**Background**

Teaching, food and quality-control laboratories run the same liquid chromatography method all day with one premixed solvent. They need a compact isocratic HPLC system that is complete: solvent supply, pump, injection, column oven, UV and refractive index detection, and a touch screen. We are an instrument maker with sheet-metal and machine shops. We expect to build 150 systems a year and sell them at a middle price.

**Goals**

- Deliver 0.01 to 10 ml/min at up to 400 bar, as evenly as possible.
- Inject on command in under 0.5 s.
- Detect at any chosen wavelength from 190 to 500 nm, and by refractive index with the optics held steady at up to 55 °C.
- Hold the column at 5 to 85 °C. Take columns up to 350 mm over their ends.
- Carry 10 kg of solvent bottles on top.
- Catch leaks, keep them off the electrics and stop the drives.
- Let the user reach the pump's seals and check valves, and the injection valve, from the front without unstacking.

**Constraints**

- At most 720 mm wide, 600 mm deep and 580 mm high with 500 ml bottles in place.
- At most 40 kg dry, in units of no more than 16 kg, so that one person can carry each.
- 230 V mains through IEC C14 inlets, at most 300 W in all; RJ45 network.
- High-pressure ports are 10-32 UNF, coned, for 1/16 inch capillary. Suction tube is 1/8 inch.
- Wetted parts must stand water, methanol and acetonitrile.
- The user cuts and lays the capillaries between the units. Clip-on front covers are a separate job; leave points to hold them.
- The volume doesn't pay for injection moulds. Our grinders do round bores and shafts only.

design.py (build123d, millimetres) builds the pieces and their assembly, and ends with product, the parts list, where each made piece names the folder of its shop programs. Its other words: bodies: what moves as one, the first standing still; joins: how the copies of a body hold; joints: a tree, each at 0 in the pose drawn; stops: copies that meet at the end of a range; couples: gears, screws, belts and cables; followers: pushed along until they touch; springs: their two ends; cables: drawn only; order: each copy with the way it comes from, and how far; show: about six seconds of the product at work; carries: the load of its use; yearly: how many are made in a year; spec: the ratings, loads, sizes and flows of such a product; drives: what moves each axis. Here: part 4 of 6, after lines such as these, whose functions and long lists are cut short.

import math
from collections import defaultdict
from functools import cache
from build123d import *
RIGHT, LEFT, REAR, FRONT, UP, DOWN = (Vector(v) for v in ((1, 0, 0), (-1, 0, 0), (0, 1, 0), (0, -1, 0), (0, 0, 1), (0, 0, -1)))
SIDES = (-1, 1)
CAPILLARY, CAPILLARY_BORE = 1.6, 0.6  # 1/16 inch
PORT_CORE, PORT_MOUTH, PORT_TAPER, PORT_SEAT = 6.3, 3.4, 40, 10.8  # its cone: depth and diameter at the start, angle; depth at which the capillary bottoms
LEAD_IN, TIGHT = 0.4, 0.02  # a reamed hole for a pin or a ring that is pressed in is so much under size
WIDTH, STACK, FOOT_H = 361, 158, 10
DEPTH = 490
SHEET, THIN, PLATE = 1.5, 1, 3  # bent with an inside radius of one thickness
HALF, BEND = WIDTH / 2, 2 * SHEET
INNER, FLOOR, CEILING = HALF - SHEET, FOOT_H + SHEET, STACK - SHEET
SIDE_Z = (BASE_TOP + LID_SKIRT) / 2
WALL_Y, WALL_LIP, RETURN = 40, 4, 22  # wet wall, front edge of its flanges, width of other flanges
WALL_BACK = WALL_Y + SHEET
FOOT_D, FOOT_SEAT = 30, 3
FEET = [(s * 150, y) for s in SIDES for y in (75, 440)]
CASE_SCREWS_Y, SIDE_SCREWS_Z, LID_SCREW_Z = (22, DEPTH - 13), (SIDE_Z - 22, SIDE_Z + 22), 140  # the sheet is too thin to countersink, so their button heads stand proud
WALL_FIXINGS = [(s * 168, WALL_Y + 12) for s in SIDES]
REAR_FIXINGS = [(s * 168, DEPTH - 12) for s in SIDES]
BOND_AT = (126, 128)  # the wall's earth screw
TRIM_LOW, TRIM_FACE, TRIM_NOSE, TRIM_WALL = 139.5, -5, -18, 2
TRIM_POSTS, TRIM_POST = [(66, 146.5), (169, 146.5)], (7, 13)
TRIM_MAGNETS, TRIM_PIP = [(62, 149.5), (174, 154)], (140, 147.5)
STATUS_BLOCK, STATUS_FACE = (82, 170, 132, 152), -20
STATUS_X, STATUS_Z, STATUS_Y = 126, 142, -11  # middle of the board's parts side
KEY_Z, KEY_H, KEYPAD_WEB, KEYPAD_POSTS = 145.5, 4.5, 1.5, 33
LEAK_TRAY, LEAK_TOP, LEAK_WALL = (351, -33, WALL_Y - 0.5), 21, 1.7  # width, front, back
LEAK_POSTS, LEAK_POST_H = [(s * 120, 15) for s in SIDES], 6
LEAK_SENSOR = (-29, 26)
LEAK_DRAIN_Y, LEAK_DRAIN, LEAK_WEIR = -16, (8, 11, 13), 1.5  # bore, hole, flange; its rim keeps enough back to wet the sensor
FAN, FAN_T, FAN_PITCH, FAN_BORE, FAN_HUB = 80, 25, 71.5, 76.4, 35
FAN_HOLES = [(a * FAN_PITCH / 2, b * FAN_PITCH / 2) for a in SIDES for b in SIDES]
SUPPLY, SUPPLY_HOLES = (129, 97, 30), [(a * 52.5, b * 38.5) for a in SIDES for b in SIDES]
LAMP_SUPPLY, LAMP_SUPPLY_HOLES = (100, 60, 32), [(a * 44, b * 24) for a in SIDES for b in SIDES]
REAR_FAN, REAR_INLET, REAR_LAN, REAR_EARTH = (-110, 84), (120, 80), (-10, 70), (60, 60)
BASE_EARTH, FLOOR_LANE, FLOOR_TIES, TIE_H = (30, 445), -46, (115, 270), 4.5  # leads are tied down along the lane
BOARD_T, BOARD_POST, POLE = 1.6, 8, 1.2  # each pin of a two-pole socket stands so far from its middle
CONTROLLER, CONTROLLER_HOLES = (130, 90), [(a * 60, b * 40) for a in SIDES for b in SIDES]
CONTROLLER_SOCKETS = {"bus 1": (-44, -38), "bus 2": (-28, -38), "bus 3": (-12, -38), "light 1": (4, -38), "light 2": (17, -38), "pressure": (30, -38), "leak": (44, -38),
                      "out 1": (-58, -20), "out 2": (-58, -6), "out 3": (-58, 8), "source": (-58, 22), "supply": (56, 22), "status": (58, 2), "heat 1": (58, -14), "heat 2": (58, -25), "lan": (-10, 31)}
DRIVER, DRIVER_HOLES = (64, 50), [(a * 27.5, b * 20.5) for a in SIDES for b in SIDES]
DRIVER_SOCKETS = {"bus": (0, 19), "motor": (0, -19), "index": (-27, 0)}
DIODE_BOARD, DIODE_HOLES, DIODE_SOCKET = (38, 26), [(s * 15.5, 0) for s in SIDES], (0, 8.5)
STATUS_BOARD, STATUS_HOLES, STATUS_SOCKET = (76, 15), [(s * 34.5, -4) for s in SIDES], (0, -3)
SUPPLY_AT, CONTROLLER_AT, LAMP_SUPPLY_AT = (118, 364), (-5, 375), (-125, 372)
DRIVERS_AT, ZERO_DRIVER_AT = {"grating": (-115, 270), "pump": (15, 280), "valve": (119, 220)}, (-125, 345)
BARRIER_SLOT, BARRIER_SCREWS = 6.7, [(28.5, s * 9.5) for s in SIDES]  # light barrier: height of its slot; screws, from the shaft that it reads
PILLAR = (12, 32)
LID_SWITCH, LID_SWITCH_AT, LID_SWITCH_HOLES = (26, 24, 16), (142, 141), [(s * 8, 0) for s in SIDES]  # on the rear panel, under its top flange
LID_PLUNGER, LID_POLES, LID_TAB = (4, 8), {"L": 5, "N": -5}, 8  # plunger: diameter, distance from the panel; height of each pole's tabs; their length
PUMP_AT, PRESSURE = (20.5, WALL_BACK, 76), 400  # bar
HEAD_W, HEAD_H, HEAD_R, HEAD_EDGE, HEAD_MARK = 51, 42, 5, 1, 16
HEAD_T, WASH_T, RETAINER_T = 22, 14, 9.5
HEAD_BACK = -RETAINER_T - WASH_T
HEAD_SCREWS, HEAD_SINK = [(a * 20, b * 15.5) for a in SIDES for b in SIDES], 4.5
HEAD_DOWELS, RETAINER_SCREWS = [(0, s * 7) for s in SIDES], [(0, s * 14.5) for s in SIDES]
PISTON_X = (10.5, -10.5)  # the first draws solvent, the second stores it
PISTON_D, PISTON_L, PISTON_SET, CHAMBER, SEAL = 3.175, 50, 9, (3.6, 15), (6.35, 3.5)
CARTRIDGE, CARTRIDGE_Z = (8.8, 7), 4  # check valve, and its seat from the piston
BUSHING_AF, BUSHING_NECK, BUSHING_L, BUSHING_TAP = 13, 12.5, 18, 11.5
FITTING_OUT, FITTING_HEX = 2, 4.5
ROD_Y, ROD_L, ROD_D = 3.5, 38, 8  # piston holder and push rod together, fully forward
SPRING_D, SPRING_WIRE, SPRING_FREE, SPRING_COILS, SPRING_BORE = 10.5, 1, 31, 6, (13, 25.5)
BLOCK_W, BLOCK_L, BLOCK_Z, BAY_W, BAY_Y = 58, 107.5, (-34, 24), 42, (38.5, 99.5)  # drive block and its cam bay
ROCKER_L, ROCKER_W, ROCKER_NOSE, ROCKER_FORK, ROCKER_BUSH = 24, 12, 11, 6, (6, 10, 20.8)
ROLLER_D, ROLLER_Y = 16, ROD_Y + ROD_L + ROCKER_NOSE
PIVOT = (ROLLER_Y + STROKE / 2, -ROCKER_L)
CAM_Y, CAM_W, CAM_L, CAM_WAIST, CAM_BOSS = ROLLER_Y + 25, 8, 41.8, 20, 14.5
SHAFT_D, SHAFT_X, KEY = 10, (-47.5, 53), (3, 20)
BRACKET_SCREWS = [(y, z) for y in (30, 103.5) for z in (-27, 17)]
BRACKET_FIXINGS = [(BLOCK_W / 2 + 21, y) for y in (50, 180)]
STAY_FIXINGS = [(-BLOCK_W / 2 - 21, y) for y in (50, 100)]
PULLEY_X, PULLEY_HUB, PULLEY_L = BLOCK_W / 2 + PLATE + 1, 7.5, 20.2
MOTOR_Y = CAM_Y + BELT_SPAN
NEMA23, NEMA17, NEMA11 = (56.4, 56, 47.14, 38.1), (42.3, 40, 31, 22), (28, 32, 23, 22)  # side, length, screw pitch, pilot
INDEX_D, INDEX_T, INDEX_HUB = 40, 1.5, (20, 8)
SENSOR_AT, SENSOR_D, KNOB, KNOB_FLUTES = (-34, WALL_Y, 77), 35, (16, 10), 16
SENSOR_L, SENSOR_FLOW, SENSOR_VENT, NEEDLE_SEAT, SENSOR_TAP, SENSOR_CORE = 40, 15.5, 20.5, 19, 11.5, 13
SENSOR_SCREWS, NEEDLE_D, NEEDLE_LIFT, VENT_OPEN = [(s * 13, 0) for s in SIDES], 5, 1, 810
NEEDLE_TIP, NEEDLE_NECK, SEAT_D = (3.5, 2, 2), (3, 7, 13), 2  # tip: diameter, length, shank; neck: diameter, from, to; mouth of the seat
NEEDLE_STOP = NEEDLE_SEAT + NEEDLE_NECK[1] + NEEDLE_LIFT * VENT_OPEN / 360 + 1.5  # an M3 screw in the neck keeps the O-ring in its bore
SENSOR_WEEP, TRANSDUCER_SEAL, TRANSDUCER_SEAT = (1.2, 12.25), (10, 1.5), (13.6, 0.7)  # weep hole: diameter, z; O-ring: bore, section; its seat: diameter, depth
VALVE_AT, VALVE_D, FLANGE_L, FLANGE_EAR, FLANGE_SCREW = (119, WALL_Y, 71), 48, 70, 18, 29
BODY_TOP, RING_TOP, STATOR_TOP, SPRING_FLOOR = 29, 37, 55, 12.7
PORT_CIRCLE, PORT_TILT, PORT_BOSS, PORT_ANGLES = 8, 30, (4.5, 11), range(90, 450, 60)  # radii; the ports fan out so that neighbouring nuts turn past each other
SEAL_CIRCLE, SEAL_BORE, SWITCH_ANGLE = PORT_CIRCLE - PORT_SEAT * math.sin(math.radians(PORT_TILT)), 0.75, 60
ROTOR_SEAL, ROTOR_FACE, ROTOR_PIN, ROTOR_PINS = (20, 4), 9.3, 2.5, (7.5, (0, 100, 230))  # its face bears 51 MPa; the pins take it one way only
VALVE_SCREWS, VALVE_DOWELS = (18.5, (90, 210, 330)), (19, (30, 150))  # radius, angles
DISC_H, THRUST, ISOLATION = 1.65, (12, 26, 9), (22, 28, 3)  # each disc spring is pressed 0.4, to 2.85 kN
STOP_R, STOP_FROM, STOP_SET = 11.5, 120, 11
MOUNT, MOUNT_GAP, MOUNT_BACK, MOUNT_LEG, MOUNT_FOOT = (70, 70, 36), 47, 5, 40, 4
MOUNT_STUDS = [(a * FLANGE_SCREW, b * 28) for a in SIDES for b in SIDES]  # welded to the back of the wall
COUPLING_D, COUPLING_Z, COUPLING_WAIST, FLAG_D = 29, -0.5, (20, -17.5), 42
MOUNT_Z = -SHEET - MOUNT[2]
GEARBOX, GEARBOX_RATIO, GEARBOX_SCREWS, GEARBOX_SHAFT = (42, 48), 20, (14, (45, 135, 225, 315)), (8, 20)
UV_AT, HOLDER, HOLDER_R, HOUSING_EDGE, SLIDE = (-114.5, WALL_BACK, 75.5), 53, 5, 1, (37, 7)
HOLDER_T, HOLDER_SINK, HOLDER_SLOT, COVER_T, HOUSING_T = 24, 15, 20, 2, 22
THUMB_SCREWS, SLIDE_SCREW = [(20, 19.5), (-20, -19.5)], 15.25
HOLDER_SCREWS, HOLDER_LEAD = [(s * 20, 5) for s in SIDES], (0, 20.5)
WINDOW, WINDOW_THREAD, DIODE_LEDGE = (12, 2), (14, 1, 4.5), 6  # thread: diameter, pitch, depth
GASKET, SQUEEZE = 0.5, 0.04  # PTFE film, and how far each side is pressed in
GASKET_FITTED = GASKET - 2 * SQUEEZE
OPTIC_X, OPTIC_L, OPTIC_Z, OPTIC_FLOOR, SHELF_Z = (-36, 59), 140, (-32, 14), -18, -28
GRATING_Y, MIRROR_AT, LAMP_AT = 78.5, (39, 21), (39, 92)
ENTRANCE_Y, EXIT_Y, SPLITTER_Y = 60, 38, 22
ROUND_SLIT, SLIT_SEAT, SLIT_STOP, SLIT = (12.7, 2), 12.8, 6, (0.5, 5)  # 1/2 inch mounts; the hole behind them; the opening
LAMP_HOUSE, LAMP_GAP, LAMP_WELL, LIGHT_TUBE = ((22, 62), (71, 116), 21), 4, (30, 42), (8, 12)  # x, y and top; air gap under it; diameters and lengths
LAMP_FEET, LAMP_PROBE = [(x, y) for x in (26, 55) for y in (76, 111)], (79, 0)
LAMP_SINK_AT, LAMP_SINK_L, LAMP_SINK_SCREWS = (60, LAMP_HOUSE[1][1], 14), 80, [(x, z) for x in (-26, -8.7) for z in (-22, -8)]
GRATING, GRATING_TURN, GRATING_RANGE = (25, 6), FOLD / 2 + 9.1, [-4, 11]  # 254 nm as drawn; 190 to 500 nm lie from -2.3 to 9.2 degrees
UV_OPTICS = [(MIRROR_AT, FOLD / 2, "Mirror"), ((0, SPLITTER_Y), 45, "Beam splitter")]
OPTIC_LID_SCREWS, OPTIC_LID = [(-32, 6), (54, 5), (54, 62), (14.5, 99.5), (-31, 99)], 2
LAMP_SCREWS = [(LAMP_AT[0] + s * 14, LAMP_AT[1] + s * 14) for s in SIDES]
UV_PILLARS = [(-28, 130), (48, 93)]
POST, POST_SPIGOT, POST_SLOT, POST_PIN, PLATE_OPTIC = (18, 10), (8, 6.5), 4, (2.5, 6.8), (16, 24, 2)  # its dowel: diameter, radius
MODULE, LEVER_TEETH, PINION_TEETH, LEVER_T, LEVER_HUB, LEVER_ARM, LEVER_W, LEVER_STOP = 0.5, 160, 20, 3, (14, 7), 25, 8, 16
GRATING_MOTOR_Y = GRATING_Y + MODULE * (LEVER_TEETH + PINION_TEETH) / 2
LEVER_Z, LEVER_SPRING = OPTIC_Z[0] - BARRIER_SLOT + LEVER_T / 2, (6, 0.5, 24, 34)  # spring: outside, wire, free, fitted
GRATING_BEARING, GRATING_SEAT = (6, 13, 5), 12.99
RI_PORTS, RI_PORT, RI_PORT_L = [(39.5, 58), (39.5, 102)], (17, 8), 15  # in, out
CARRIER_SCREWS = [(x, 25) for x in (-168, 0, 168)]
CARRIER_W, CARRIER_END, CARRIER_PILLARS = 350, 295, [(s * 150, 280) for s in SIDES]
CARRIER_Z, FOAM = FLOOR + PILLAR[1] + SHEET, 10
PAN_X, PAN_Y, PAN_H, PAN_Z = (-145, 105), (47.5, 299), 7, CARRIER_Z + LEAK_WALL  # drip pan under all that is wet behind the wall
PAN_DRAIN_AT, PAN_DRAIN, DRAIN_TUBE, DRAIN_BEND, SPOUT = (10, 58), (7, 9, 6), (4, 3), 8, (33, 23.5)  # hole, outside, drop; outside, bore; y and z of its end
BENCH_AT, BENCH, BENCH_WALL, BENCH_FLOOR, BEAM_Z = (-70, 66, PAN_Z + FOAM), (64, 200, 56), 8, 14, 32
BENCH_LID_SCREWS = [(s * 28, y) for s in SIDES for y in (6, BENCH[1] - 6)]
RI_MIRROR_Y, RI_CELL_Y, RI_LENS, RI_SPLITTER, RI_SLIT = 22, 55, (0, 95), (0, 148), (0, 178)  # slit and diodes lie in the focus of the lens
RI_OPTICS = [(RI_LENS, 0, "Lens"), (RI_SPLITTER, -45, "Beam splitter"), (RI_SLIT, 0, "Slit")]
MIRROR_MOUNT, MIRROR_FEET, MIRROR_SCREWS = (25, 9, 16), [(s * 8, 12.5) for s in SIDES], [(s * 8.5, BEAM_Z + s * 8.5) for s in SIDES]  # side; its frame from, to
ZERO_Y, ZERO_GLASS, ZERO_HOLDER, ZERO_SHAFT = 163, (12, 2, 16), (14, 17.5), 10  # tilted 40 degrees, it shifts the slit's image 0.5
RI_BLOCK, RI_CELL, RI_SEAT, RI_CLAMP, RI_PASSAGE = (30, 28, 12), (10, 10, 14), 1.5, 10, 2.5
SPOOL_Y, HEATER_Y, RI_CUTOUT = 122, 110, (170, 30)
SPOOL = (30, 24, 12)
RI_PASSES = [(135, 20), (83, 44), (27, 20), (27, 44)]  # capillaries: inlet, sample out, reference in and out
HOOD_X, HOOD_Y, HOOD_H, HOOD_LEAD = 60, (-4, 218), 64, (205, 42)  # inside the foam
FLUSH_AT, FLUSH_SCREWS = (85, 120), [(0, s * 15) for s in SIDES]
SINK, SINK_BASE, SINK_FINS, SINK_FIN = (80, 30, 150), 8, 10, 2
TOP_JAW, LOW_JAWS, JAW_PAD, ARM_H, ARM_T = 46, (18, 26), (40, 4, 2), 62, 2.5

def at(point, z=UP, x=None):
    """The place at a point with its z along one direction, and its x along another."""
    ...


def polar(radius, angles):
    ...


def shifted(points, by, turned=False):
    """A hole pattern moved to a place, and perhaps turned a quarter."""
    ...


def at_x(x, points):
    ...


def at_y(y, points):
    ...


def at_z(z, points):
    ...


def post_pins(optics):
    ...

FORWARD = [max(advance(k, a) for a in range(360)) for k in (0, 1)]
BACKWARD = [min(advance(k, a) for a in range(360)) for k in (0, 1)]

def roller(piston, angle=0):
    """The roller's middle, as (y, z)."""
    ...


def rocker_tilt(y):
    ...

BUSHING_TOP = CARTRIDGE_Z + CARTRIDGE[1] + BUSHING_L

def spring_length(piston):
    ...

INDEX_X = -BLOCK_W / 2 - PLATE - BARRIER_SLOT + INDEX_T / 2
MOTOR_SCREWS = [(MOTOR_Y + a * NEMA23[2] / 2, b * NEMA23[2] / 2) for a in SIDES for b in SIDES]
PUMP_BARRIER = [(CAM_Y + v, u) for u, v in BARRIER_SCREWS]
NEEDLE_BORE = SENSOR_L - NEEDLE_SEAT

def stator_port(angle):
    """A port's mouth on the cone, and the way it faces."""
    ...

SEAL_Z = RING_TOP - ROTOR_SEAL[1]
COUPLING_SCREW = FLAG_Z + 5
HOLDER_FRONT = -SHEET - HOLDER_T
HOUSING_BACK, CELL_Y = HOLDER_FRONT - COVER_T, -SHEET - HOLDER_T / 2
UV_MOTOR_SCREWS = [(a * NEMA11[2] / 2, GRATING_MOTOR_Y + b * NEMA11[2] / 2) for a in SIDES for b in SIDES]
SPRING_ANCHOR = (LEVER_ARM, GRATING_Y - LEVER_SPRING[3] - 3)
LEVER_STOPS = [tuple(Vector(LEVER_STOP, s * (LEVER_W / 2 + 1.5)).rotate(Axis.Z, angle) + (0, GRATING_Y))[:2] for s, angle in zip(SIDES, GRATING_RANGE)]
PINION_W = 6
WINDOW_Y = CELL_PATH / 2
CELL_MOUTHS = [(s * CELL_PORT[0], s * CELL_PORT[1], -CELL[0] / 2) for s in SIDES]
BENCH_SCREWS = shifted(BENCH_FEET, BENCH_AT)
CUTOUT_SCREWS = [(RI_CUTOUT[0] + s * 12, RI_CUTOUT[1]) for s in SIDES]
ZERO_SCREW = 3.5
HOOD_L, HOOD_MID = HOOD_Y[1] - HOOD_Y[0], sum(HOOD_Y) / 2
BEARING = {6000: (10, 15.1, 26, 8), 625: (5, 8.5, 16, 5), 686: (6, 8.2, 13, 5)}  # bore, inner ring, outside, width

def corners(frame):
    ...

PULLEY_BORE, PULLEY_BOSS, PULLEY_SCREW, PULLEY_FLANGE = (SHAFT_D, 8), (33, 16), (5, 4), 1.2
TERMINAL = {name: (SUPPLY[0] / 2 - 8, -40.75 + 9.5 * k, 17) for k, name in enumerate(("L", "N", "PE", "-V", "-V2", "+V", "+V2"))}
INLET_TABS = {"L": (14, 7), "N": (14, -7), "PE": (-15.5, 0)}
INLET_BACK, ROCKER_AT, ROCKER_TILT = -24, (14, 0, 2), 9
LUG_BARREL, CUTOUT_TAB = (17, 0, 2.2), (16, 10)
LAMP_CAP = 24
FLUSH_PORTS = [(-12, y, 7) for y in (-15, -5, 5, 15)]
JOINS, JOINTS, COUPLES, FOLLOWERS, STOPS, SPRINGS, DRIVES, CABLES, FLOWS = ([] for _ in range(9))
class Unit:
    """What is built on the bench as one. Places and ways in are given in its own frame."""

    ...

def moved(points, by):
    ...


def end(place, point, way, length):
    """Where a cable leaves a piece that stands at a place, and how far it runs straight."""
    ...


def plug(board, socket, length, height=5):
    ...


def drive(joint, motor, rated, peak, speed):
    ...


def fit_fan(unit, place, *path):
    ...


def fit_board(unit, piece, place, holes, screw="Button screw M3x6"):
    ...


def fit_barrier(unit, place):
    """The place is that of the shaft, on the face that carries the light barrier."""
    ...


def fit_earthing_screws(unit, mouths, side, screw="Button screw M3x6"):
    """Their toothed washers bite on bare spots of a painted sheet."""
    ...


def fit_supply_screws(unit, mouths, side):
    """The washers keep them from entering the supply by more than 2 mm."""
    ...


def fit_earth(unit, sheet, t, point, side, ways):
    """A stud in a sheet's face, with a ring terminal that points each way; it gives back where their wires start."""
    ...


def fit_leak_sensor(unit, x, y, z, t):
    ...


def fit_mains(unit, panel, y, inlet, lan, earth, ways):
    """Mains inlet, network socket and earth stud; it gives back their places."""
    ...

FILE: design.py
def wire_mains(unit, inlet, lan, lugs, supply, controller, bends, lid_switch=None):
    """The bends keep the two earth wires and the network lead clear of the supply."""
    tab = lambda name, length: end(inlet, (*INLET_TABS[name], INLET_BACK - 8), DOWN, length)
    terminal = lambda name, length: end(supply, TERMINAL[name], UP, length)
    if lid_switch is None:
        unit.lead(2.4, "brown plastic", tab("L", 22), terminal("L", 30))
        unit.lead(2.4, "blue plastic", tab("N", 28), terminal("N", 38))
    else:  # in on the switch's left, out on its right
        for name, finish, near, far, rise in (("L", "brown plastic", 22, 28.5, 30), ("N", "blue plastic", 14, 20.5, 38)):
            poles = [end(lid_switch, (s * 8, LID_POLES[name], LID_SWITCH[2] + LID_TAB), UP, far) for s in SIDES]
            unit.lead(2.4, finish, tab(name, near), poles[0])
            unit.lead(2.4, finish, poles[1], terminal(name, rise))
    unit.lead(2.4, "green plastic", tab("PE", 16), *bends[0], lugs[0])
    unit.lead(2.4, "green plastic", lugs[1], *bends[1], terminal("PE", 50))
    for name, finish, side in (("+V", "red plastic", -2), ("-V", "black plastic", 2)):
        x, y = CONTROLLER_SOCKETS["supply"]
        unit.lead(2.4, finish, terminal(name, 30 + side), plug(controller, (x, y + side), 32 + side))
    unit.lead(4.5, "grey plastic", end(lan, (0, 0, -24), DOWN, 35), *bends[2], plug(controller, CONTROLLER_SOCKETS["lan"], 40, 12))


# ---- What both stacked housings have
LOOM, CORE, STEEL = "grey plastic", "black plastic", "stainless steel"
CONTROLLER_PLACE, SUPPLY_PLACE = Pos(*CONTROLLER_AT, FOOT_H + BOARD_POST), at((*SUPPLY_AT, FLOOR), UP, REAR)


def socket(name, z):
    """A socket of a housing's controller, with its cable rising to z."""
    return plug(CONTROLLER_PLACE, CONTROLLER_SOCKETS[name], z - FOOT_H - BOARD_POST - BOARD_T - 5)


def begin_housing(case, base_piece, wall_piece, standoffs, studs=()):
    pan = case.put(base_piece, Location())
    case.fix("Clinch nut M4", at_z(FLOOR, FEET), UP, press=pan)
    case.put("Standoff M3x6", [Pos(*p, FOOT_H) for p in LEAK_POSTS], DOWN * 10, press=pan)
    case.put("Standoff M3x8", [Pos(*p, FOOT_H) for p in shifted(CONTROLLER_HOLES, CONTROLLER_AT) + standoffs], DOWN * 10, press=pan)
    pan_earth = fit_earth(case, pan, SHEET, (*BASE_EARTH, FLOOR), UP, [RIGHT])[0]
    case.put("Tie mount", [Pos(FLOOR_LANE, y, FLOOR) for y in FLOOR_TIES], UP * 10, glue=pan)
    case.put("Foot", [Pos(*p, FOOT_H) for p in FEET], DOWN * 10)
    case.fix("Button screw M4x8", at_z(FOOT_H - FOOT_SEAT, FEET), DOWN)
    dish = case.unit("leak tray")
    dish.put("Leak drain", Pos(0, LEAK_DRAIN_Y, FLOOR), DOWN * 10, weld=dish.put("Leak tray", Location()))
    case.take(dish, UP * 50)
    case.fix("Sealing washer M3", at_z(FOOT_H + LEAK_POST_H + LEAK_WALL, LEAK_POSTS), UP)
    case.fix("Button screw M3x6", at_z(FOOT_H + LEAK_POST_H + LEAK_WALL + 0.5, LEAK_POSTS), UP)

    front = case.unit("front")
    wall = front.put(wall_piece, Location())
    if studs:  # capacitor-discharge welds, which leave no mark in front
        front.put("Wall stud", [at(p, REAR) for p in at_y(WALL_BACK, studs)], REAR * 15, weld=wall)
    fit_case_nuts(front, wall, CASE_SCREWS_Y[0], WALL_FIXINGS)
    status = at((STATUS_X, STATUS_Y + BOARD_T, STATUS_Z), FRONT)
    for s, piece in zip(SIDES, ("Left trim", "Status trim")):
        corner = front.unit(piece.lower())
        cap = corner.put(piece, Location())
        corner.put("Cover magnet", [at((s * x, TRIM_FACE + 2, z), FRONT) for x, z in TRIM_MAGNETS], FRONT * 20, glue=cap)
        if s > 0:
            corner.put("Keypad", Pos(STATUS_X, STATUS_FACE + TRIM_WALL, KEY_Z), REAR * 70)
            corner.put("Status board", status, REAR * 60)
            corner.fix("Tapping screw 2.2x6.5", at_y(STATUS_Y + BOARD_T, shifted(STATUS_HOLES, (STATUS_X, STATUS_Z))), REAR)
        front.take(corner, FRONT * 50)
        front.fix("Tapping screw 2.9x9.5", [(s * x, WALL_BACK, z) for x, z in TRIM_POSTS], REAR)
    leak = fit_leak_sensor(front, LEAK_SENSOR[0], WALL_Y, LEAK_SENSOR[1], SHEET)
    front.put("Grommet", at((STATUS_X, WALL_Y, STATUS_Z), FRONT), REAR * 10, snap=wall)
    front.fix("Toothed washer M4", at_y(WALL_Y, [BOND_AT]), FRONT)
    front.fix("Button screw M4x8", at_y(WALL_Y - 0.8, [BOND_AT]), FRONT)
    bond = at((BOND_AT[0], WALL_BACK, BOND_AT[1]), REAR)
    front.put("Ring terminal", bond, REAR * 10)
    front.fix("Nut M4", at_y(WALL_BACK + 0.75, [BOND_AT]), REAR)
    case.take(front, UP * 60)
    case.fix("Button screw M3x6", at_z(FOOT_H, WALL_FIXINGS), DOWN)

    case.lead(3, LOOM, end(status, (*STATUS_SOCKET, -4), DOWN, 12), (STATUS_X, 25, STATUS_Z), (STATUS_X, 70, STATUS_Z), socket("status", STATUS_Z))
    case.lead(2, LOOM, leak, *at_z(FLOOR + TIE_H, [(FLOOR_LANE + 2, 85), (FLOOR_LANE + 2, 310)]), (FLOOR_LANE + 2, 310, 50), socket("leak", 50))
    return wall, pan_earth, end(bond, LUG_BARREL, RIGHT, 17)


def fit_case_nuts(unit, sheet, y, fixings):
    unit.fix("Clinch nut M3", at_z(FLOOR + SHEET, fixings), UP, press=sheet)
    for s in SIDES:
        unit.fix("Clinch nut M3", [(s * (INNER - SHEET), y, z) for z in (*SIDE_SCREWS_Z, LID_SCREW_Z)], LEFT * s, press=sheet)


def close_housing(case, wall, pan_earth, wall_earth, bracket=None):
    case.put("Power supply", SUPPLY_PLACE, UP * 150)
    fit_supply_screws(case, at_z(FOOT_H, shifted(SUPPLY_HOLES, SUPPLY_AT, True)), DOWN)
    fit_board(case, "Controller board", CONTROLLER_PLACE, CONTROLLER_HOLES)

    rear, inside = case.unit("rear"), DEPTH - SHEET
    panel = rear.put("Rear panel", Location())
    fit_case_nuts(rear, panel, CASE_SCREWS_Y[1], REAR_FIXINGS)
    fan = at((REAR_FAN[0], inside, REAR_FAN[1]), FRONT)
    fit_fan(rear, fan, FRONT * 30)
    rear.fix("Button screw M4x35", at_y(DEPTH, shifted(FAN_HOLES, REAR_FAN)), REAR)
    rear.fix("Lock nut M4", at_y(inside - FAN_T, shifted(FAN_HOLES, REAR_FAN)), FRONT)
    mains = fit_mains(rear, panel, DEPTH, REAR_INLET, REAR_LAN, REAR_EARTH, (LEFT, RIGHT, DOWN, UP))
    lid_switch = at((LID_SWITCH_AT[0], inside, LID_SWITCH_AT[1]), FRONT)
    rear.put("Lid switch", lid_switch, DOWN * 8, FRONT * 40)
    rear.fix("Button screw M3x6", at_y(DEPTH, shifted(LID_SWITCH_HOLES, LID_SWITCH_AT)), REAR)
    case.take(rear, UP * 150)
    case.fix("Button screw M3x6", at_z(FOOT_H, REAR_FIXINGS), DOWN)
    wire_mains(case, *mains, SUPPLY_PLACE, CONTROLLER_PLACE, ([(31, 442, REAR_EARTH[1])], [(89, 432, REAR_EARTH[1])], []), lid_switch)
    case.lead(2.4, "green plastic", pan_earth, mains[2][2])
    case.lead(2.4, "green plastic", wall_earth, (160, 390, BOND_AT[1]), (REAR_EARTH[0], 450, BOND_AT[1]), mains[2][3])
    case.twin(1.4, RIGHT + REAR, end(fan, (FAN / 2, -25, 12), RIGHT, 20), socket("out 1", 59))

    case.put("Lid", Location(), UP * 50)
    for s in SIDES:
        case.put("Side panel", at((s * HALF, 0, SIDE_Z), UP * s, RIGHT * s), RIGHT * s * 20)
        case.put("Side comb", at((s * HALF, 0, SIDE_Z), RIGHT * s, DOWN * s), FRONT * 50, clamp=wall)
        fit_earthing_screws(case, [(s * HALF, CASE_SCREWS_Y[1], z) for z in (*SIDE_SCREWS_Z, LID_SCREW_Z)], RIGHT * s)
        case.fix("Button screw M3x6", [(s * HALF, CASE_SCREWS_Y[0], LID_SCREW_Z)], RIGHT * s)
        hangs = bool(bracket) and s > 0
        if hangs:
            case.take(bracket, RIGHT * 20)
        case.fix("Button screw M3x8" if hangs else "Button screw M3x6", [(s * (HALF + ARM_T * hangs), CASE_SCREWS_Y[0], z) for z in SIDE_SCREWS_Z], RIGHT * s)
    case.put("Top comb", Pos(0, 0, STACK), FRONT * 40, clamp=wall)


def fit_optics(unit, housing, floor, under, optics):
    """Each optic stands in a post: its place, its angle and its name."""
    unit.put("Dowel 2.5x18", [Pos(*p, under) for p in post_pins(optics)], DOWN * 20, press=housing)
    for k, (place, angle, piece) in enumerate(optics):
        mount = unit.unit(f"optic {k + 1}", Pos(*place, floor) * Rot(0, 0, angle))
        mount.put(piece, Pos(0, 0, POST[1] - POST_SLOT), UP * 10, glue=mount.put("Optic post", Location()))
        unit.take(mount, UP * 50)
    unit.fix("Socket screw M3x10", at_z(under + 3.2, [place for place, _, _ in optics]), DOWN)


# ---- RI detector
RI_DIODE = at((-BENCH[0] / 2, RI_SPLITTER[1], BEAM_Z), LEFT, UP)


def zero_glass(bench):
    """The bench's lid, with the motor that tilts a glass in the beam until both halves of the diode are lit alike."""
    lid, body = bench.unit("lid", Pos(0, 0, BENCH[2])), "zero glass"
    lid.put("RI lid", Location())
    motor = lid.put_pair("Zero motor", "Zero motor shaft", at((0, ZERO_Y, OPTIC_LID), DOWN), UP * 20, body=body)
    lid.fix("Socket screw M2.5x4", at_z(0, shifted(corners(NEMA11), (0, ZERO_Y))), DOWN)
    glass = lid.unit(body, Pos(0, ZERO_Y, -0.5))
    holder = glass.put("Zero holder", Location(), body=body)
    glass.put("Zero glass", Pos(0, 0, POST_SLOT - ZERO_HOLDER[1] - ZERO_GLASS[2]), DOWN * 10, body=body, glue=holder)
    lid.take(glass, DOWN * 15)
    lid.fix("Set screw M3x4", [(6, ZERO_Y, -0.5 - ZERO_SCREW)], RIGHT, body=body, glue=holder)
    lid.joint(body, (0, ZERO_Y, 0), UP)
    drive(body, motor, 0.03, 0.06, 90)
    return lid

def ri_bench(case):
    bench, (width, length, height) = case.unit("bench", Pos(BENCH_AT)), BENCH
    body = bench.put("RI bench", Location())
    fit_optics(bench, body, BENCH_FLOOR, 0, RI_OPTICS)
    mirror = bench.unit("mirror")
    mirror.put("Mirror", Pos(0, RI_MIRROR_Y - PLATE_OPTIC[2] / 2, BEAM_Z - PLATE_OPTIC[1] / 2), REAR * 10, glue=mirror.put("Mirror mount", Location()))
    bench.take(mirror, UP * 50)
    bench.fix("Socket screw M3x16", at_z(3.2, MIRROR_FEET), DOWN)
    low = BENCH_FLOOR + RI_BLOCK[2] - RI_SEAT
    high = low + RI_CELL[2] + 2 * GASKET_FITTED - RI_SEAT
    for s, z in ((1, BENCH_FLOOR), (-1, high + RI_BLOCK[2])):
        if s < 0:
            for piece, rise in (("RI gasket", -SQUEEZE), ("RI cell", GASKET_FITTED), ("RI gasket", GASKET_FITTED + RI_CELL[2] - SQUEEZE)):
                bench.put(piece, Pos(0, RI_CELL_Y, low + rise), UP * 35)
        feed = bench.unit(f"cell block at {z:g}", at((0, RI_CELL_Y, z), UP * s))
        feed.put("RI cell block", Location())
        for side in (FRONT, REAR):
            feed.fix("Fitting", [side * RI_BLOCK[1] / 2 + UP * RI_BLOCK[2] / 2], side)
        bench.take(feed, UP * 50)
    bench.fix("Socket screw M3x45", [(s * RI_CLAMP, RI_CELL_Y, high + RI_BLOCK[2]) for s in SIDES], UP)
    bench.put("Exchanger spool", Pos(0, SPOOL_Y, BENCH_FLOOR), UP * 50)
    bench.fix("Socket screw M3x20", [(0, SPOOL_Y, BENCH_FLOOR + SPOOL[2])], UP)
    bench.put("LED", at((RI_SLIT[0], length + 1, BEAM_Z), FRONT), REAR * 15, glue=body)
    fit_board(bench, "Photodiode board", RI_DIODE, DIODE_HOLES, "Socket screw M2.5x6")
    bench.put("Cartridge heater", at((width / 2, HEATER_Y, BENCH_FLOOR / 2), LEFT), RIGHT * 25)
    bench.fix("Set screw M3x4", [(width / 2 - 4, HEATER_Y, 2 * TIGHT)], DOWN)
    bench.put("Bench cut-out", at((width / 2, *RI_CUTOUT), RIGHT), RIGHT * 10)
    bench.fix("Button screw M3x5", at_x(width / 2 + 1, CUTOUT_SCREWS), RIGHT)
    bench.take(zero_glass(bench), UP * 35)
    bench.put("Thermistor", Pos(*BENCH_LID_SCREWS[-1], height + OPTIC_LID), UP * 10)
    bench.fix("Button screw M3x8", at_z(height + OPTIC_LID, BENCH_LID_SCREWS[:-1]) + at_z(height + OPTIC_LID + 0.75, BENCH_LID_SCREWS[-1:]), UP)
    return bench


def ri_leads(case, driver):
    """Capillaries and leads; all but the ends at ports and sockets are laid out from the bench's origin."""
    bench, flush = Pos(BENCH_AT), Pos(*FLUSH_AT, PAN_Z)
    near = lambda *point: Vector(BENCH_AT) + point
    (inlet, sample, fill, spill), wall, turn = RI_PASSES, BENCH[0] / 2, SPOOL[1] / 2 + 0.9
    cell = lambda s, z, length: end(bench, (0, RI_CELL_Y + s * (RI_BLOCK[1] / 2 + FITTING_OUT + FITTING_HEX), z), REAR * s, length)
    union = lambda k: end(Location(), (RI_PORTS[k][0], WALL_Y + RI_PORT_L + FITTING_OUT + FITTING_HEX, RI_PORTS[k][1]), REAR, 15)
    valve = lambda k, length: end(flush, Vector(FLUSH_PORTS[k]) + LEFT * (FITTING_OUT + FITTING_HEX), LEFT, length)
    coil_corners = [near(a * turn, SPOOL_Y + b * turn, z) for a, b, z in ((-1, 1, 22.5), (-1, -1, 21.5), (1, -1, 20), (1, 1, 18.5), (-1, 1, 17.5))]
    case.lead(CAPILLARY, STEEL, union(0), near(90, *inlet), near(wall - 12, *inlet), *coil_corners, near(-turn - 1, sample[0] + 1, inlet[1]), cell(1, inlet[1], 8.5), radius=turn)
    case.lead(CAPILLARY, STEEL, cell(1, sample[1], 7.5), near(90, *sample), valve(3, 18))
    case.lead(CAPILLARY, STEEL, valve(0, 18), near(90, *fill), cell(-1, fill[1], 7.5))
    case.lead(CAPILLARY, STEEL, cell(-1, spill[1], 7.5), near(95, *spill), valve(1, 24))
    case.lead(CAPILLARY, STEEL, valve(2, 12), union(1))

    way_out = lambda y, z, x: (near(HOOD_X - 9, y, z), near(x, y, z), near(x, 170 + x * 0.8, z))
    heater = lambda rise, length: end(bench, (wall, HEATER_Y, BENCH_FLOOR / 2 + rise), RIGHT, length)
    tab = lambda s: end(bench, (wall + 18, RI_CUTOUT[0] + s * 3.1, RI_CUTOUT[1] + s * 5), REAR * s, 12)
    case.lead(1.6, "red plastic", heater(1.5, 18), tab(-1))
    case.lead(1.6, CORE, heater(-1.5, 20), near(HOOD_X - 8, 180, 6), *way_out(HOOD_LEAD[0], 22, 85), moved(socket("out 2", 77), FRONT * POLE))
    case.lead(1.6, "red plastic", tab(1), *way_out(HOOD_LEAD[0] - 3, 35, 90), moved(socket("out 2", 90), REAR * POLE))
    case.twin(1, RIGHT * 2.3 + UP, end(bench, (RI_SLIT[0], BENCH[1] + 5, BEAM_Z), REAR, 6), *way_out(HOOD_LEAD[0] + 4, 29, 95), socket("source", 84))
    case.lead(1.6, LOOM, plug(bench * RI_DIODE, DIODE_SOCKET, 10, 3), near(-wall - BOARD_T - 13, HOOD_LEAD[0] + 4, 38), *way_out(HOOD_LEAD[0] + 4, 38, 100), socket("light 1", 93))
    probe = end(bench * Pos(*BENCH_LID_SCREWS[-1], BENCH[2] + OPTIC_LID), (LUG_BARREL[0], 0, 1.5), RIGHT, 7)
    case.lead(1.2, LOOM, probe, *way_out(HOOD_LEAD[0], 39, 105), socket("heat 1", 94))
    case.twin(1.4, RIGHT, end(flush, (0, 0, 44), UP, 20), (FLUSH_AT[0], 330, 109), socket("out 3", 109))
    case.lead(4, LOOM, socket("bus 1", 50), plug(driver, DRIVER_SOCKETS["bus"], 25.4))
    case.lead(3, CORE, end(bench, (0, ZERO_Y + NEMA11[0] / 2, BENCH[2] + NEMA11[1] - 5), REAR, 45), plug(driver, DRIVER_SOCKETS["motor"], 115))


def ri_detector():
    case = Unit("RI detector")
    shell = begin_housing(case, "RI base", "RI wall", shifted(DRIVER_HOLES, ZERO_DRIVER_AT))
    case.put("RI port", [at((x, WALL_Y, z), FRONT) for x, z in RI_PORTS], FRONT * 20)
    case.fix("Thin nut M10x1", at_y(WALL_BACK, RI_PORTS), REAR)
    case.fix("Fitting", at_y(WALL_Y + RI_PORT_L, RI_PORTS), REAR)
    case.put("Pillar", [Pos(*p, FLOOR) for p in CARRIER_PILLARS], UP * 40)
    case.fix("Button screw M4x10", at_z(FOOT_H, CARRIER_PILLARS), DOWN)

    deck = case.unit("deck")
    carrier = deck.put("Bench carrier", Location())
    deck.fix("Clinch nut M3", at_y(WALL_BACK + SHEET, CARRIER_SCREWS), REAR, press=carrier)
    hood = deck.unit("hood", Pos(BENCH_AT) * Pos(0, HOOD_MID, 0))
    dish, outlet = deck.unit("drip pan"), Pos(*PAN_DRAIN_AT, CARRIER_Z)
    drain = dish.put("Pan drain", outlet, DOWN * 10, weld=dish.put("Drip pan", Location()))
    deck.take(dish, UP * 20)
    deck.put("Drain tube", outlet, DOWN * 25, press=drain)
    floor = deck.put("Foam floor", Pos(BENCH_AT) * Pos(0, HOOD_MID, -FOAM), UP * 20)
    deck.put("Bench spacer", [Pos(*p, PAN_Z) for p in BENCH_SCREWS], UP * 20)
    deck.take(ri_bench(case), UP * 20)
    deck.fix("Socket screw M4x20", at_z(CARRIER_Z - SHEET, BENCH_SCREWS), DOWN)
    roof = hood.put("Foam roof", Pos(0, 0, HOOD_H))
    hood.put("Foam side", at((-HOOD_X, 0, HOOD_H / 2), LEFT), DOWN * 20, glue=roof)
    side = hood.put("Foam lead side", at((HOOD_X, 0, HOOD_H / 2), RIGHT), DOWN * 20, glue=roof)
    hood.put("Foam end", [at((0, s * HOOD_L / 2, HOOD_H / 2), REAR * s) for s in SIDES], DOWN * 70, glue=roof)
    deck.take(hood, UP * 100)
    JOINS.append([side, floor, "glue"])  # taped, so that the hood comes off
    deck.put("Flush valve", Pos(*FLUSH_AT, PAN_Z), UP * 20)
    deck.fix("Button screw M3x8", at_z(CARRIER_Z - SHEET, shifted(FLUSH_SCREWS, FLUSH_AT)), DOWN)
    deck.fix("Fitting", [Vector(*FLUSH_AT, PAN_Z) + mouth for mouth in FLUSH_PORTS], LEFT)
    case.take(deck, REAR * 25, UP * 150)
    case.fix("Button screw M3x6", at_y(WALL_Y, CARRIER_SCREWS), FRONT)
    case.fix("Button screw M4x10", at_z(CARRIER_Z, CARRIER_PILLARS), UP)
    ri_leads(case, fit_board(case, "Driver board", Pos(*ZERO_DRIVER_AT, FOOT_H + BOARD_POST), DRIVER_HOLES))
    close_housing(case, *shell)
    return case


# ---- Pump
def pump_drive(case):
    pump, side = case.unit("pump drive", Pos(PUMP_AT)), BLOCK_W / 2
    housing = pump.put("Drive block", Location())
    pump.put("Rod bush", [at((x, SPRING_BORE[1], 0), REAR) for x in PISTON_X], FRONT * 45, press=housing)
    pump.put("Dowel 3x36", [at((x, 7.5, z), FRONT) for x, z in HEAD_DOWELS], FRONT * 10, press=housing)
    on_shaft = lambda x, way=RIGHT: at((x, CAM_Y, 0), way)
    cam = pump.put("Twin cam", on_shaft(0), UP * 50, body="camshaft")
    keyed = pump.unit("camshaft", on_shaft(0))
    shaft = keyed.put("Camshaft", Location(), body="camshaft", press=cam)
    keyed.put("Key", Pos(SHAFT_D / 2 - 1.8, 0, 0), RIGHT * 10, body="camshaft")
    pump.take(keyed, RIGHT * 85)
    pump.joint("camshaft", (0, CAM_Y, 0), RIGHT)
    for s in SIDES:
        _, inner = pump.put_pair("Bearing 6000 outer", "Bearing 6000 inner", on_shaft(s * BAY_W / 2, RIGHT * s), RIGHT * s * 40, body="camshaft")
        JOINS.append([inner, shaft, "press"])

    rockers = []
    for k, x in enumerate(PISTON_X):
        body, wheel, tilt = f"rocker {k + 1}", f"roller {k + 1}", rocker_tilt(roller(k)[0])
        arm = pump.unit(body, Pos(x, *PIVOT) * Rot(tilt, 0, 0))
        rockers.append(arm.put("Rocker", Location(), body=body))
        arm.put("Rocker bush", at((-ROCKER_BUSH[2] / 2, 0, 0), RIGHT), LEFT * 20, body=body, press=rockers[k])
        inner, outer = arm.put_pair("Bearing 625 inner", "Bearing 625 outer", at((-BEARING[625][3] / 2, 0, ROCKER_L), RIGHT), REAR * 20, body=wheel, on=body)
        JOINS.append([inner, arm.put("Dowel 5x12", at((-ROCKER_W / 2, 0, ROCKER_L), RIGHT), RIGHT * 15, body=body, press=rockers[k]), "press"])
        pump.take(arm, FRONT * 2, DOWN * 60)
        swing = [rocker_tilt(ROLLER_Y + FORWARD[k] - reach) - tilt for reach in (BACKWARD[k], FORWARD[k])]
        pump.joint(body, (x, *PIVOT), RIGHT, range=[round(swing[0] - 0.05, 1), round(swing[1] + 0.05, 1)])
        arm.joint(wheel, (0, 0, ROCKER_L), RIGHT, on=body)
        FOLLOWERS.append({"joint": body, "between": [outer, cam], "toward": -1})
    pump.put("Dowel 6x55", at((-27.5, *PIVOT), RIGHT), RIGHT * 60, press=housing)

    floor = FLOOR + PLATE - PUMP_AT[2]
    for s, piece, fixings in ((-1, "Pump stay", STAY_FIXINGS), (1, "Pump bracket", BRACKET_FIXINGS)):
        leg = pump.unit(piece.lower())
        plate = leg.put(piece, Location())
        leg.fix("Clinch nut M4", at_z(floor, fixings), UP, press=plate)
        if s < 0:
            leg.fix("Clinch nut M3", at_x(-side, PUMP_BARRIER), RIGHT, press=plate)
        pump.take(leg, RIGHT * s * 35)
        pump.fix("Socket screw M4x10", at_x(s * (side + PLATE), BRACKET_SCREWS), RIGHT * s)
    disc = pump.put("Index disc", on_shaft(INDEX_X, LEFT), LEFT * 15, body="camshaft")
    pump.fix("Set screw M4x5", [(INDEX_X - INDEX_T - INDEX_HUB[1] / 2, CAM_Y + SHAFT_D / 2 + 4.5, 0)], REAR, body="camshaft", glue=disc)
    fit_barrier(pump, at((-side - PLATE, CAM_Y, 0), LEFT, UP))

    motor = pump.put_pair("Pump motor", "Pump motor shaft", at((side, MOTOR_Y, 0), RIGHT), LEFT * 30, body="pump rotor")
    pump.fix("Socket screw M4x14", at_x(side + PLATE, MOTOR_SCREWS), RIGHT)
    pump.fix("Lock nut M4", at_x(side - 5, MOTOR_SCREWS), LEFT)
    pump.joint("pump rotor", (side, MOTOR_Y, 0), RIGHT)
    pulleys = []
    for piece, y, body, bore, screw, length in zip(("Cam pulley", "Motor pulley"), (CAM_Y, MOTOR_Y), ("camshaft", "pump rotor"), PULLEY_BORE, PULLEY_SCREW, (10, 5)):
        pulleys.append(pump.put(piece, at((PULLEY_X, y, 0), RIGHT), RIGHT * 25, body=body))
        pump.fix(f"Set screw M{screw}x{length}", [(PULLEY_X + PULLEY_HUB / 2, y + bore / 2 - 0.5 + length, 0)], REAR, body=body, glue=pulleys[-1])
    belt = pump.put("Belt", on_shaft(PULLEY_X + (PULLEY_HUB + PULLEY_L) / 2))
    pump.steps[-1]["in_place"] = "wound"
    COUPLES.append({"follows": "pump rotor", "drive": "camshaft", "between": pulleys[::-1], "belt": belt})
    drive("camshaft", motor, 1.5, 3, 1530)  # 10 ml a minute

    for k, (x, piece) in enumerate(zip(PISTON_X, ("First piston spring", "Second piston spring"))):
        body, place = f"piston {k + 1}", at((x, ROD_Y + FORWARD[k], 0), REAR)  # the spring presses the holder on the push rod, so that they move as one
        push = pump.put("Push rod", place, FRONT * 50, body=body)
        piston = pump.unit(body, place)
        holder = piston.put("Piston holder", Location(), body=body)
        piston.put("Sapphire piston", Pos(0, 0, PISTON_SET - PISTON_L), DOWN * 12, body=body, glue=holder)
        pump.take(piston, FRONT * 30)
        pump.joint(body, (x, 0, 0), REAR, kind="slide", range=[round(-FORWARD[k], 2), round(-BACKWARD[k], 2)])
        FOLLOWERS.append({"joint": body, "between": [push, rockers[k]], "toward": 1})
        spring = pump.put(piece, at((x, 0, 0), REAR), FRONT * 65)
        SPRINGS.append({"copy": spring, "from": ["frame", pump.point((x, 0, 0))], "to": [body, pump.point((x, spring_length(k), 0))]})
    pump.put("Piston retainer", Location(), FRONT * 45)
    pump.fix("Socket screw M3x12", at_y(3.5 - RETAINER_T, RETAINER_SCREWS), FRONT)
    case.take(pump, REAR * 45, UP * 150)
    case.fix("Button screw M4x8", at_z(FOOT_H, shifted(BRACKET_FIXINGS + STAY_FIXINGS, PUMP_AT)), DOWN)


def pump_head(case):
    wash, middle = case.unit("wash housing", Pos(PUMP_AT)), HEAD_BACK + WASH_T / 2
    housing = wash.put("Wash housing", Location())
    wash.put("Piston seal", [at((x, -RETAINER_T, 0), FRONT) for x in PISTON_X], REAR * 10, press=housing)
    wash.put("Backup washer", [at((x, HEAD_BACK, 0), REAR) for x in PISTON_X], FRONT * 10)
    wash.fix("Wash plug", [(-HEAD_W / 2, middle, 0)], LEFT, glue=housing)  # thread sealant
    wash.put("Wash tube", [Pos(x, middle, HEAD_H / 2 - 5) for x in PISTON_X], UP * 10, glue=housing)
    case.take(wash, FRONT * 40)

    head, middle = case.unit("pump head", Pos(PUMP_AT)), HEAD_BACK - HEAD_T / 2
    body = head.put("Pump head", Location())
    head.put("Piston seal", [at((x, HEAD_BACK, 0), FRONT) for x in PISTON_X], REAR * 10, press=body)
    for s in SIDES:
        for piece, x in zip(("Check valve", "Blank cartridge"), PISTON_X):
            head.put(piece, Pos(x, middle, s * (CARTRIDGE_Z + CARTRIDGE[1] / 2) - CARTRIDGE[1] / 2), UP * s * 20)
        for piece, x in zip(("Inlet bushing" if s < 0 else "Valve bushing", "Valve bushing"), PISTON_X):
            head.fix(piece, [(x, middle, s * (BUSHING_TOP - BUSHING_L))], UP * s)
    fittings = head.fix("Fitting", [(x, middle, BUSHING_TOP) for x in PISTON_X], UP)
    tube = head.put("Link tube", Pos(0, middle, BUSHING_TOP - PORT_SEAT), UP * 20)
    JOINS.extend([tube, fitting, "crimp"] for fitting in fittings)
    head.flow((PISTON_X[0], middle, PORT_CORE - BUSHING_TOP), (PISTON_X[1], middle, PORT_CORE - BUSHING_TOP))
    case.take(head, FRONT * 25)
    case.fix("Socket screw M4x50", [Vector(PUMP_AT) + p for p in at_y(HEAD_BACK - HEAD_T + HEAD_SINK, HEAD_SCREWS)], FRONT)


def pressure_sensor(case):
    sensor = case.unit("pressure sensor", at(SENSOR_AT, FRONT))
    body = sensor.put("Sensor body", Location())
    sensor.put("Transducer O-ring", Pos(0, 0, (TRANSDUCER_SEAT[1] - 0.5) / 2), DOWN * 10)
    sensor.put("Pressure transducer", Location(), DOWN * 12)
    screw = sensor.unit("vent screw", Pos(0, 0, NEEDLE_SEAT))
    needle = screw.put("Vent needle", Location(), body="vent")
    tip = screw.put("Needle tip", Location(), DOWN * 5, body="vent", press=needle)
    screw.put("O-ring", Pos(0, 0, 4.75), DOWN * 8, body="vent")
    screw.put("Vent knob", Pos(0, 0, NEEDLE_BORE + 1), UP * 10, body="vent", press=needle)
    sensor.take(screw, UP * 22)
    stop, = sensor.fix("Set screw M3x12", [(0, -NEEDLE_NECK[0] / 2 - 12.2, NEEDLE_STOP)], FRONT, glue=body)
    sensor.joint("vent", (0, 0, NEEDLE_SEAT), UP, kind="screw", pitch=NEEDLE_LIFT, range=[0, VENT_OPEN])
    STOPS.extend([{"joint": "vent", "at": 0, "between": [tip, body]}, {"joint": "vent", "at": VENT_OPEN, "between": [needle, stop]}])
    fitting = sensor.put("Fitting", at((SENSOR_D / 2, 0, SENSOR_VENT), RIGHT), RIGHT * 12)
    sensor.put("Vent tube", at((SENSOR_D / 2 - PORT_SEAT, 0, SENSOR_VENT), REAR), RIGHT * 20, crimp=fitting)
    sensor.flow((0, PORT_CORE - SENSOR_D / 2, SENSOR_FLOW), (SENSOR_D / 2, 0, SENSOR_VENT), open={"vent": 360}, shut={"vent": 0})
    case.take(sensor, FRONT * 30)
    case.fix("Button screw M4x8", at_y(WALL_BACK, shifted(SENSOR_SCREWS, SENSOR_AT[::2])), REAR)


# ---- Injection valve
def injection_valve(case):
    valve, place = case.unit("valve", at(VALVE_AT, FRONT)), at(VALVE_AT, FRONT)
    body = valve.put("Valve body", Location())
    valve.put("Valve bush", Pos(0, 0, PLATE), DOWN * 12, press=body)
    valve.put("Disc spring", Pos(0, 0, SPRING_FLOOR), UP * 20)
    valve.put("Disc spring", at((0, 0, SPRING_FLOOR + 2 * DISC_H), DOWN), UP * 20)
    valve.put_pair("Thrust bearing", "Thrust washer", Pos(0, 0, SPRING_FLOOR + 2 * DISC_H), UP * 20, body="valve", inner=Pos(0, 0, THRUST[2] - 2.7))
    rotor = valve.unit("rotor")
    shaft = rotor.put("Valve shaft", Location(), body="valve")
    rotor.put("Dowel 2.5x8", [Pos(*p, SEAL_Z - 5) for p in polar(*ROTOR_PINS)], UP * 10, body="valve", press=shaft)
    rotor.put("Rotor seal", Pos(0, 0, SEAL_Z), UP * 10, body="valve")
    valve.take(rotor, UP * 50)
    ring = valve.unit("ring")
    spacer_ring = ring.put("Stator ring", Location())
    ring.put("Isolation seal", Pos(0, 0, BODY_TOP), DOWN * 10, press=spacer_ring)
    ring.put("Dowel 3x16", [Pos(*p, BODY_TOP - 4) for p in polar(*VALVE_DOWELS)], UP * 15, press=spacer_ring)
    valve.take(ring, UP * 15)
    valve.put("Valve stator", Location(), UP * 10)
    plate = valve.put("Valve flange", Location(), DOWN * 25)
    valve.fix("Socket screw M4x45", at_z(0, polar(*VALVE_SCREWS)), DOWN)
    valve.joint("valve", (0, 0, 0), UP, range=[0, SWITCH_ANGLE])
    valve.flow(*(Vector(mouth) - side * PORT_CORE for mouth, side in map(stator_port, PORT_ANGLES[:2])), open={"valve": SWITCH_ANGLE}, shut={"valve": 0})

    gear, back = case.unit("valve drive", place), MOUNT_Z + MOUNT_BACK
    gear.put("Valve mount", Location())
    motor = gear.put_pair("Valve motor", "Valve motor shaft", Pos(0, 0, MOUNT_Z), DOWN * 25, body="valve", inner=Rot(0, 0, 90))
    gear.fix("Socket screw M3x10", at_z(back, polar(*GEARBOX_SCREWS)), UP)
    hub = gear.unit("coupling")
    coupling = hub.put("Valve coupling", Location(), body="valve")
    pin = hub.put("Dowel 3x14", Pos(*polar(STOP_R, [STOP_FROM])[0], COUPLING_Z - STOP_SET), UP * 15, body="valve", press=coupling)
    gear.take(hub, UP * 30)
    gear.fix("Set screw M5x6", [(0, GEARBOX_SHAFT[0] / 2 + 5.5, COUPLING_SCREW)], REAR, body="valve", glue=coupling)
    fit_barrier(gear, at((0, 0, back), UP, REAR))
    case.take(gear, REAR * 25, UP * 130)
    case.fix("Nut M4", [(place * Pos(p)).position for p in at_z(-SHEET - MOUNT_FOOT, MOUNT_STUDS)], REAR)
    case.take(valve, FRONT * 25)
    case.fix("Socket screw M4x12", [(place * Pos(*p, PLATE)).position for p in polar(FLANGE_SCREW, (0, 180))], FRONT)
    STOPS.extend({"joint": "valve", "at": angle, "between": [pin, plate]} for angle in (0, SWITCH_ANGLE))
    drive("valve", motor, 4, 5, 300)  # the rotor seal drags with 1.5 to 3.5 N m


# ---- UV detector
SAMPLE_DIODE, REFERENCE_DIODE = at((0, HOUSING_BACK - DIODE_LEDGE + BOARD_T, 0), FRONT), at((OPTIC_X[0], SPLITTER_Y, 0), LEFT)


LAMP_THERMISTOR = at((LAMP_HOUSE[0][1], *LAMP_PROBE), RIGHT, UP)


def lamp_house(uv):
    house = uv.unit("lamp house")
    house.put("Lamp house", Location())
    house.put("Lamp heat sink", Pos(LAMP_SINK_AT), REAR * 10)
    house.fix("Socket screw M3x14", at_y(LAMP_SINK_AT[1] + SINK_BASE, shifted(LAMP_SINK_SCREWS, LAMP_SINK_AT[::2])), REAR)
    house.put("Thermistor", LAMP_THERMISTOR, RIGHT * 10)
    house.fix("Button screw M4x8", at_x(LAMP_HOUSE[0][1] + 0.75, [LAMP_PROBE]), RIGHT)
    uv.put("Light tube", at((LAMP_AT[0], ENTRANCE_Y + ROUND_SLIT[1], 0), REAR), REAR * 15)
    uv.put("Lamp insulator", [Pos(*p, SHELF_Z) for p in LAMP_FEET], UP * 10)
    uv.take(house, REAR * 5, UP * 50)
    uv.fix("Socket screw M3x16", at_z(OPTIC_Z[0], LAMP_FEET), DOWN)


def monochromator(case):
    uv, (low, high), width = case.unit("monochromator", Pos(UV_AT)), OPTIC_Z, GRATING_BEARING[2]
    housing = uv.put("Optical block", Location())
    uv.put("Round slit", at((0, EXIT_Y, 0), FRONT), FRONT * 45, glue=housing)
    uv.put("Round slit", at((LAMP_AT[0], ENTRANCE_Y, 0), REAR), REAR * 15, glue=housing)
    fit_optics(uv, housing, OPTIC_FLOOR, low, UV_OPTICS)
    uv.put("Pillar", [Pos(*p, low - PILLAR[1]) for p in UV_PILLARS], DOWN * 10)
    uv.fix("Button screw M4x12", at_z(SHELF_Z, UV_PILLARS), UP)
    lamp_house(uv)
    motor = uv.put_pair("Grating motor", "Grating motor shaft", at((0, GRATING_MOTOR_Y, SHELF_Z), DOWN), UP * 45, body="grating rotor")
    uv.fix("Socket screw M2.5x6", at_z(low, UV_MOTOR_SCREWS), DOWN)
    on_axis = lambda z: Pos(0, GRATING_Y, z)
    inners = []
    for z in (OPTIC_FLOOR - 1 - width, low):
        if inners:
            uv.put("Bearing spacer", on_axis(low + width), DOWN * 15, body="grating")
        outer, inner = uv.put_pair("Bearing 686 outer", "Bearing 686 inner", on_axis(z), DOWN * 20, body="grating")
        JOINS.append([outer, housing, "press"])
        inners.append(inner)
    spindle = uv.unit("grating", on_axis(0))
    shaft = spindle.put("Grating shaft", Location(), body="grating")
    spindle.put("Grating", Rot(0, 0, GRATING_TURN) * Pos(0, GRATING[1] / 2, -GRATING[0] / 2), UP * 25, body="grating", glue=shaft)
    uv.take(spindle, UP * 70)
    JOINS.extend([inner, shaft, "press"] for inner in inners)
    pins = uv.put("Dowel 3x16", [Pos(*p, low - 9) for p in LEVER_STOPS], DOWN * 15, press=housing)
    uv.put("Lever spacer", on_axis(LEVER_Z), DOWN * 20, body="grating")
    lever = uv.put("Grating lever", at((0, GRATING_Y, LEVER_Z), DOWN, REAR), DOWN * 15, body="grating")
    under = LEVER_Z - LEVER_T
    uv.fix("Set screw M3x4", [(0, GRATING_Y - GRATING_BEARING[0] / 2 - 3.5, under - LEVER_HUB[1] / 2)], FRONT, body="grating", glue=lever)
    uv.joint("grating", (0, GRATING_Y, 0), UP, range=GRATING_RANGE)
    STOPS.extend({"joint": "grating", "at": angle, "between": [lever, pin]} for angle, pin in zip(GRATING_RANGE, pins))

    pinion = uv.put("Grating pinion", Pos(0, GRATING_MOTOR_Y, under + (LEVER_T - PINION_W) / 2) * Rot(0, 0, 180 / PINION_TEETH), DOWN * 20, body="grating rotor", press=motor[1])
    uv.joint("grating rotor", (0, GRATING_MOTOR_Y, 0), UP)
    COUPLES.append({"follows": "grating rotor", "drive": "grating", "ratio": -LEVER_TEETH / PINION_TEETH, "between": [pinion, lever]})
    drive("grating", motor, 0.24, 0.45, 60)

    uv.put("Short spring post", at((LEVER_ARM, GRATING_Y, under), DOWN), DOWN * 10, body="grating")
    uv.put("Long spring post", at((*SPRING_ANCHOR, low), DOWN), DOWN * 10)
    hook = Vector(*SPRING_ANCHOR, under - LEVER_HUB[1] / 2) + REAR * 1.5
    spring = uv.put("Lever spring", at(hook, REAR), RIGHT * 15)
    SPRINGS.append({"copy": spring, "from": ["frame", uv.point(hook)], "to": ["grating", uv.point(hook + REAR * LEVER_SPRING[3])]})
    fit_barrier(uv, at((0, GRATING_Y, low), DOWN, LEFT))
    fit_board(uv, "UV diode board", REFERENCE_DIODE, DIODE_HOLES, "Socket screw M2.5x6")
    lid = uv.put("Optical lid", Pos(0, 0, high), UP * 10)
    uv.put("Tie mount", [Pos(0, y, high + OPTIC_LID) for y in (20, 80)], UP * 10, glue=lid)
    uv.fix("Button screw M3x8", at_z(high + OPTIC_LID, OPTIC_LID_SCREWS), UP)
    uv.put("Deuterium lamp", Pos(*LAMP_AT, LAMP_HOUSE[2]), UP * 45)
    uv.fix("Socket screw M3x10", at_z(LAMP_HOUSE[2] + 3, LAMP_SCREWS), UP)
    case.take(uv, REAR * 8, UP * 150)
    case.fix("Button screw M4x10", at_z(FOOT_H, shifted(UV_PILLARS, UV_AT)), DOWN)


def flow_cell(case):
    mount = case.unit("cell holder", Pos(UV_AT))
    mount.put("Cell holder", Location())
    case.take(mount, FRONT * 60)
    case.fix("Socket screw M3x16", [Vector(UV_AT) + p for p in at_y(HOLDER_FRONT + HOLDER_SINK, HOLDER_SCREWS)], FRONT)
    cell = case.unit("cell", Pos(UV_AT) * Pos(0, CELL_Y, 0))
    cell.put("Flow cell", Location())
    for side in (FRONT, REAR):
        for piece, y in (("Window gasket", WINDOW_Y - GASKET + SQUEEZE), ("Cell window", WINDOW_Y), ("Window screw", WINDOW_Y + WINDOW[1])):
            cell.put(piece, at(side * y, side), side * 12)
    cell.fix("Fitting", CELL_MOUTHS, DOWN)
    cell.flow(*(Vector(mouth) + UP * (PORT_SEAT - 1) for mouth in CELL_MOUTHS), bar=20, bore=0.3)
    case.take(cell, FRONT * 30)
    case.put("Cell slide", Pos(UV_AT), FRONT * 30)
    case.fix("Socket screw M3x12", [Vector(UV_AT) + (s * SLIDE_SCREW, CELL_Y, -HOLDER / 2 - SLIDE[1]) for s in SIDES], DOWN)
    cover = case.unit("diode housing", Pos(UV_AT))
    cover.put("Diode housing", Location())
    cover.put("UV diode board", SAMPLE_DIODE, REAR * 12)
    cover.fix("Socket screw M2.5x6", at_y(SAMPLE_DIODE.position.Y, DIODE_HOLES), REAR)
    case.put("Cell cover", Pos(UV_AT), FRONT * 30)
    case.take(cover, FRONT * 30)
    case.put("Thumb screw", [Pos(UV_AT) * at(p, FRONT) for p in at_y(HOUSING_BACK - HOUSING_T, THUMB_SCREWS)], FRONT * 35)


def dock_leads(case, drivers, lamp_supply):
    uv, pump, valve = Pos(UV_AT), Pos(PUMP_AT), at(VALVE_AT, FRONT)
    driver = lambda axis, name, z: plug(drivers[axis], DRIVER_SOCKETS[name], z - FOOT_H - BOARD_POST - BOARD_T - 5)
    rim, lane = BARRIER_SCREWS[0][0] + 3.5, FLOOR_LANE - 1.5
    for k, (axis, z) in enumerate((("grating", 55), ("pump", 60), ("valve", 72))):
        case.lead(4, LOOM, socket(f"bus {k + 1}", z), driver(axis, "bus", z))
    case.lead(3, CORE, end(uv, (0, GRATING_MOTOR_Y + NEMA11[0] / 2, -5), REAR, 30), driver("grating", "motor", UV_AT[2] - 5))
    case.lead(4, CORE, end(pump, (0, MOTOR_Y + NEMA23[0] / 2, 0), REAR, 28), (15, 261, PUMP_AT[2] - 32), driver("pump", "motor", 30))
    case.lead(4, CORE, end(valve, (0, 0, MOUNT_Z - GEARBOX[1] - NEMA17[1]), DOWN, 20), driver("valve", "motor", VALVE_AT[2]))
    case.lead(2, LOOM, end(uv, (-rim, GRATING_Y, OPTIC_Z[0] - BARRIER_SLOT), LEFT, 15), (-162, 240, 45), driver("grating", "index", 45))
    case.lead(2, LOOM, end(pump, (-BLOCK_W / 2 - PLATE - BARRIER_SLOT, CAM_Y, rim), UP, 17), (-2, 160, 125), driver("pump", "index", 125))
    case.lead(2, LOOM, end(valve, (0, rim, MOUNT_Z + MOUNT_BACK + BARRIER_SLOT), REAR, 15), driver("valve", "index", 118))
    case.lead(3, LOOM, end(at(SENSOR_AT, FRONT), (0, 0, -22), DOWN, 18), *at_z(FLOOR + TIE_H, [(lane, 90), (lane, 298)]), (lane, 298, 42), socket("pressure", 42))
    turn = plug(uv * SAMPLE_DIODE, DIODE_SOCKET, 6.5, 3)
    passage = [Vector(UV_AT) + (HOLDER_LEAD[0], y, HOLDER_LEAD[1]) for y in (turn[1].Y - UV_AT[1], 110)]
    case.lead(1.6, LOOM, turn, *passage, (UV_AT[0], 300, 108), socket("light 1", 108))
    case.lead(1.6, LOOM, plug(uv * REFERENCE_DIODE, DIODE_SOCKET, 12, 3), (-167, 300, 82), socket("light 2", 82))
    case.twin(2.4, RIGHT, end(uv, (*LAMP_AT, LAMP_HOUSE[2] + LAMP_CAP), UP, 20), end(lamp_supply, (-30, 0, LAMP_SUPPLY[2]), UP, 97), plus=RIGHT)
    case.lead(1.2, LOOM, end(uv * LAMP_THERMISTOR, (LUG_BARREL[0], 0, 1.5), RIGHT, 44), (-50, 300, 136.5), socket("heat 1", 136.5))
    case.twin(1.8, REAR, end(lamp_supply, (30, 0, LAMP_SUPPLY[2]), UP, 22), socket("out 2", 66))
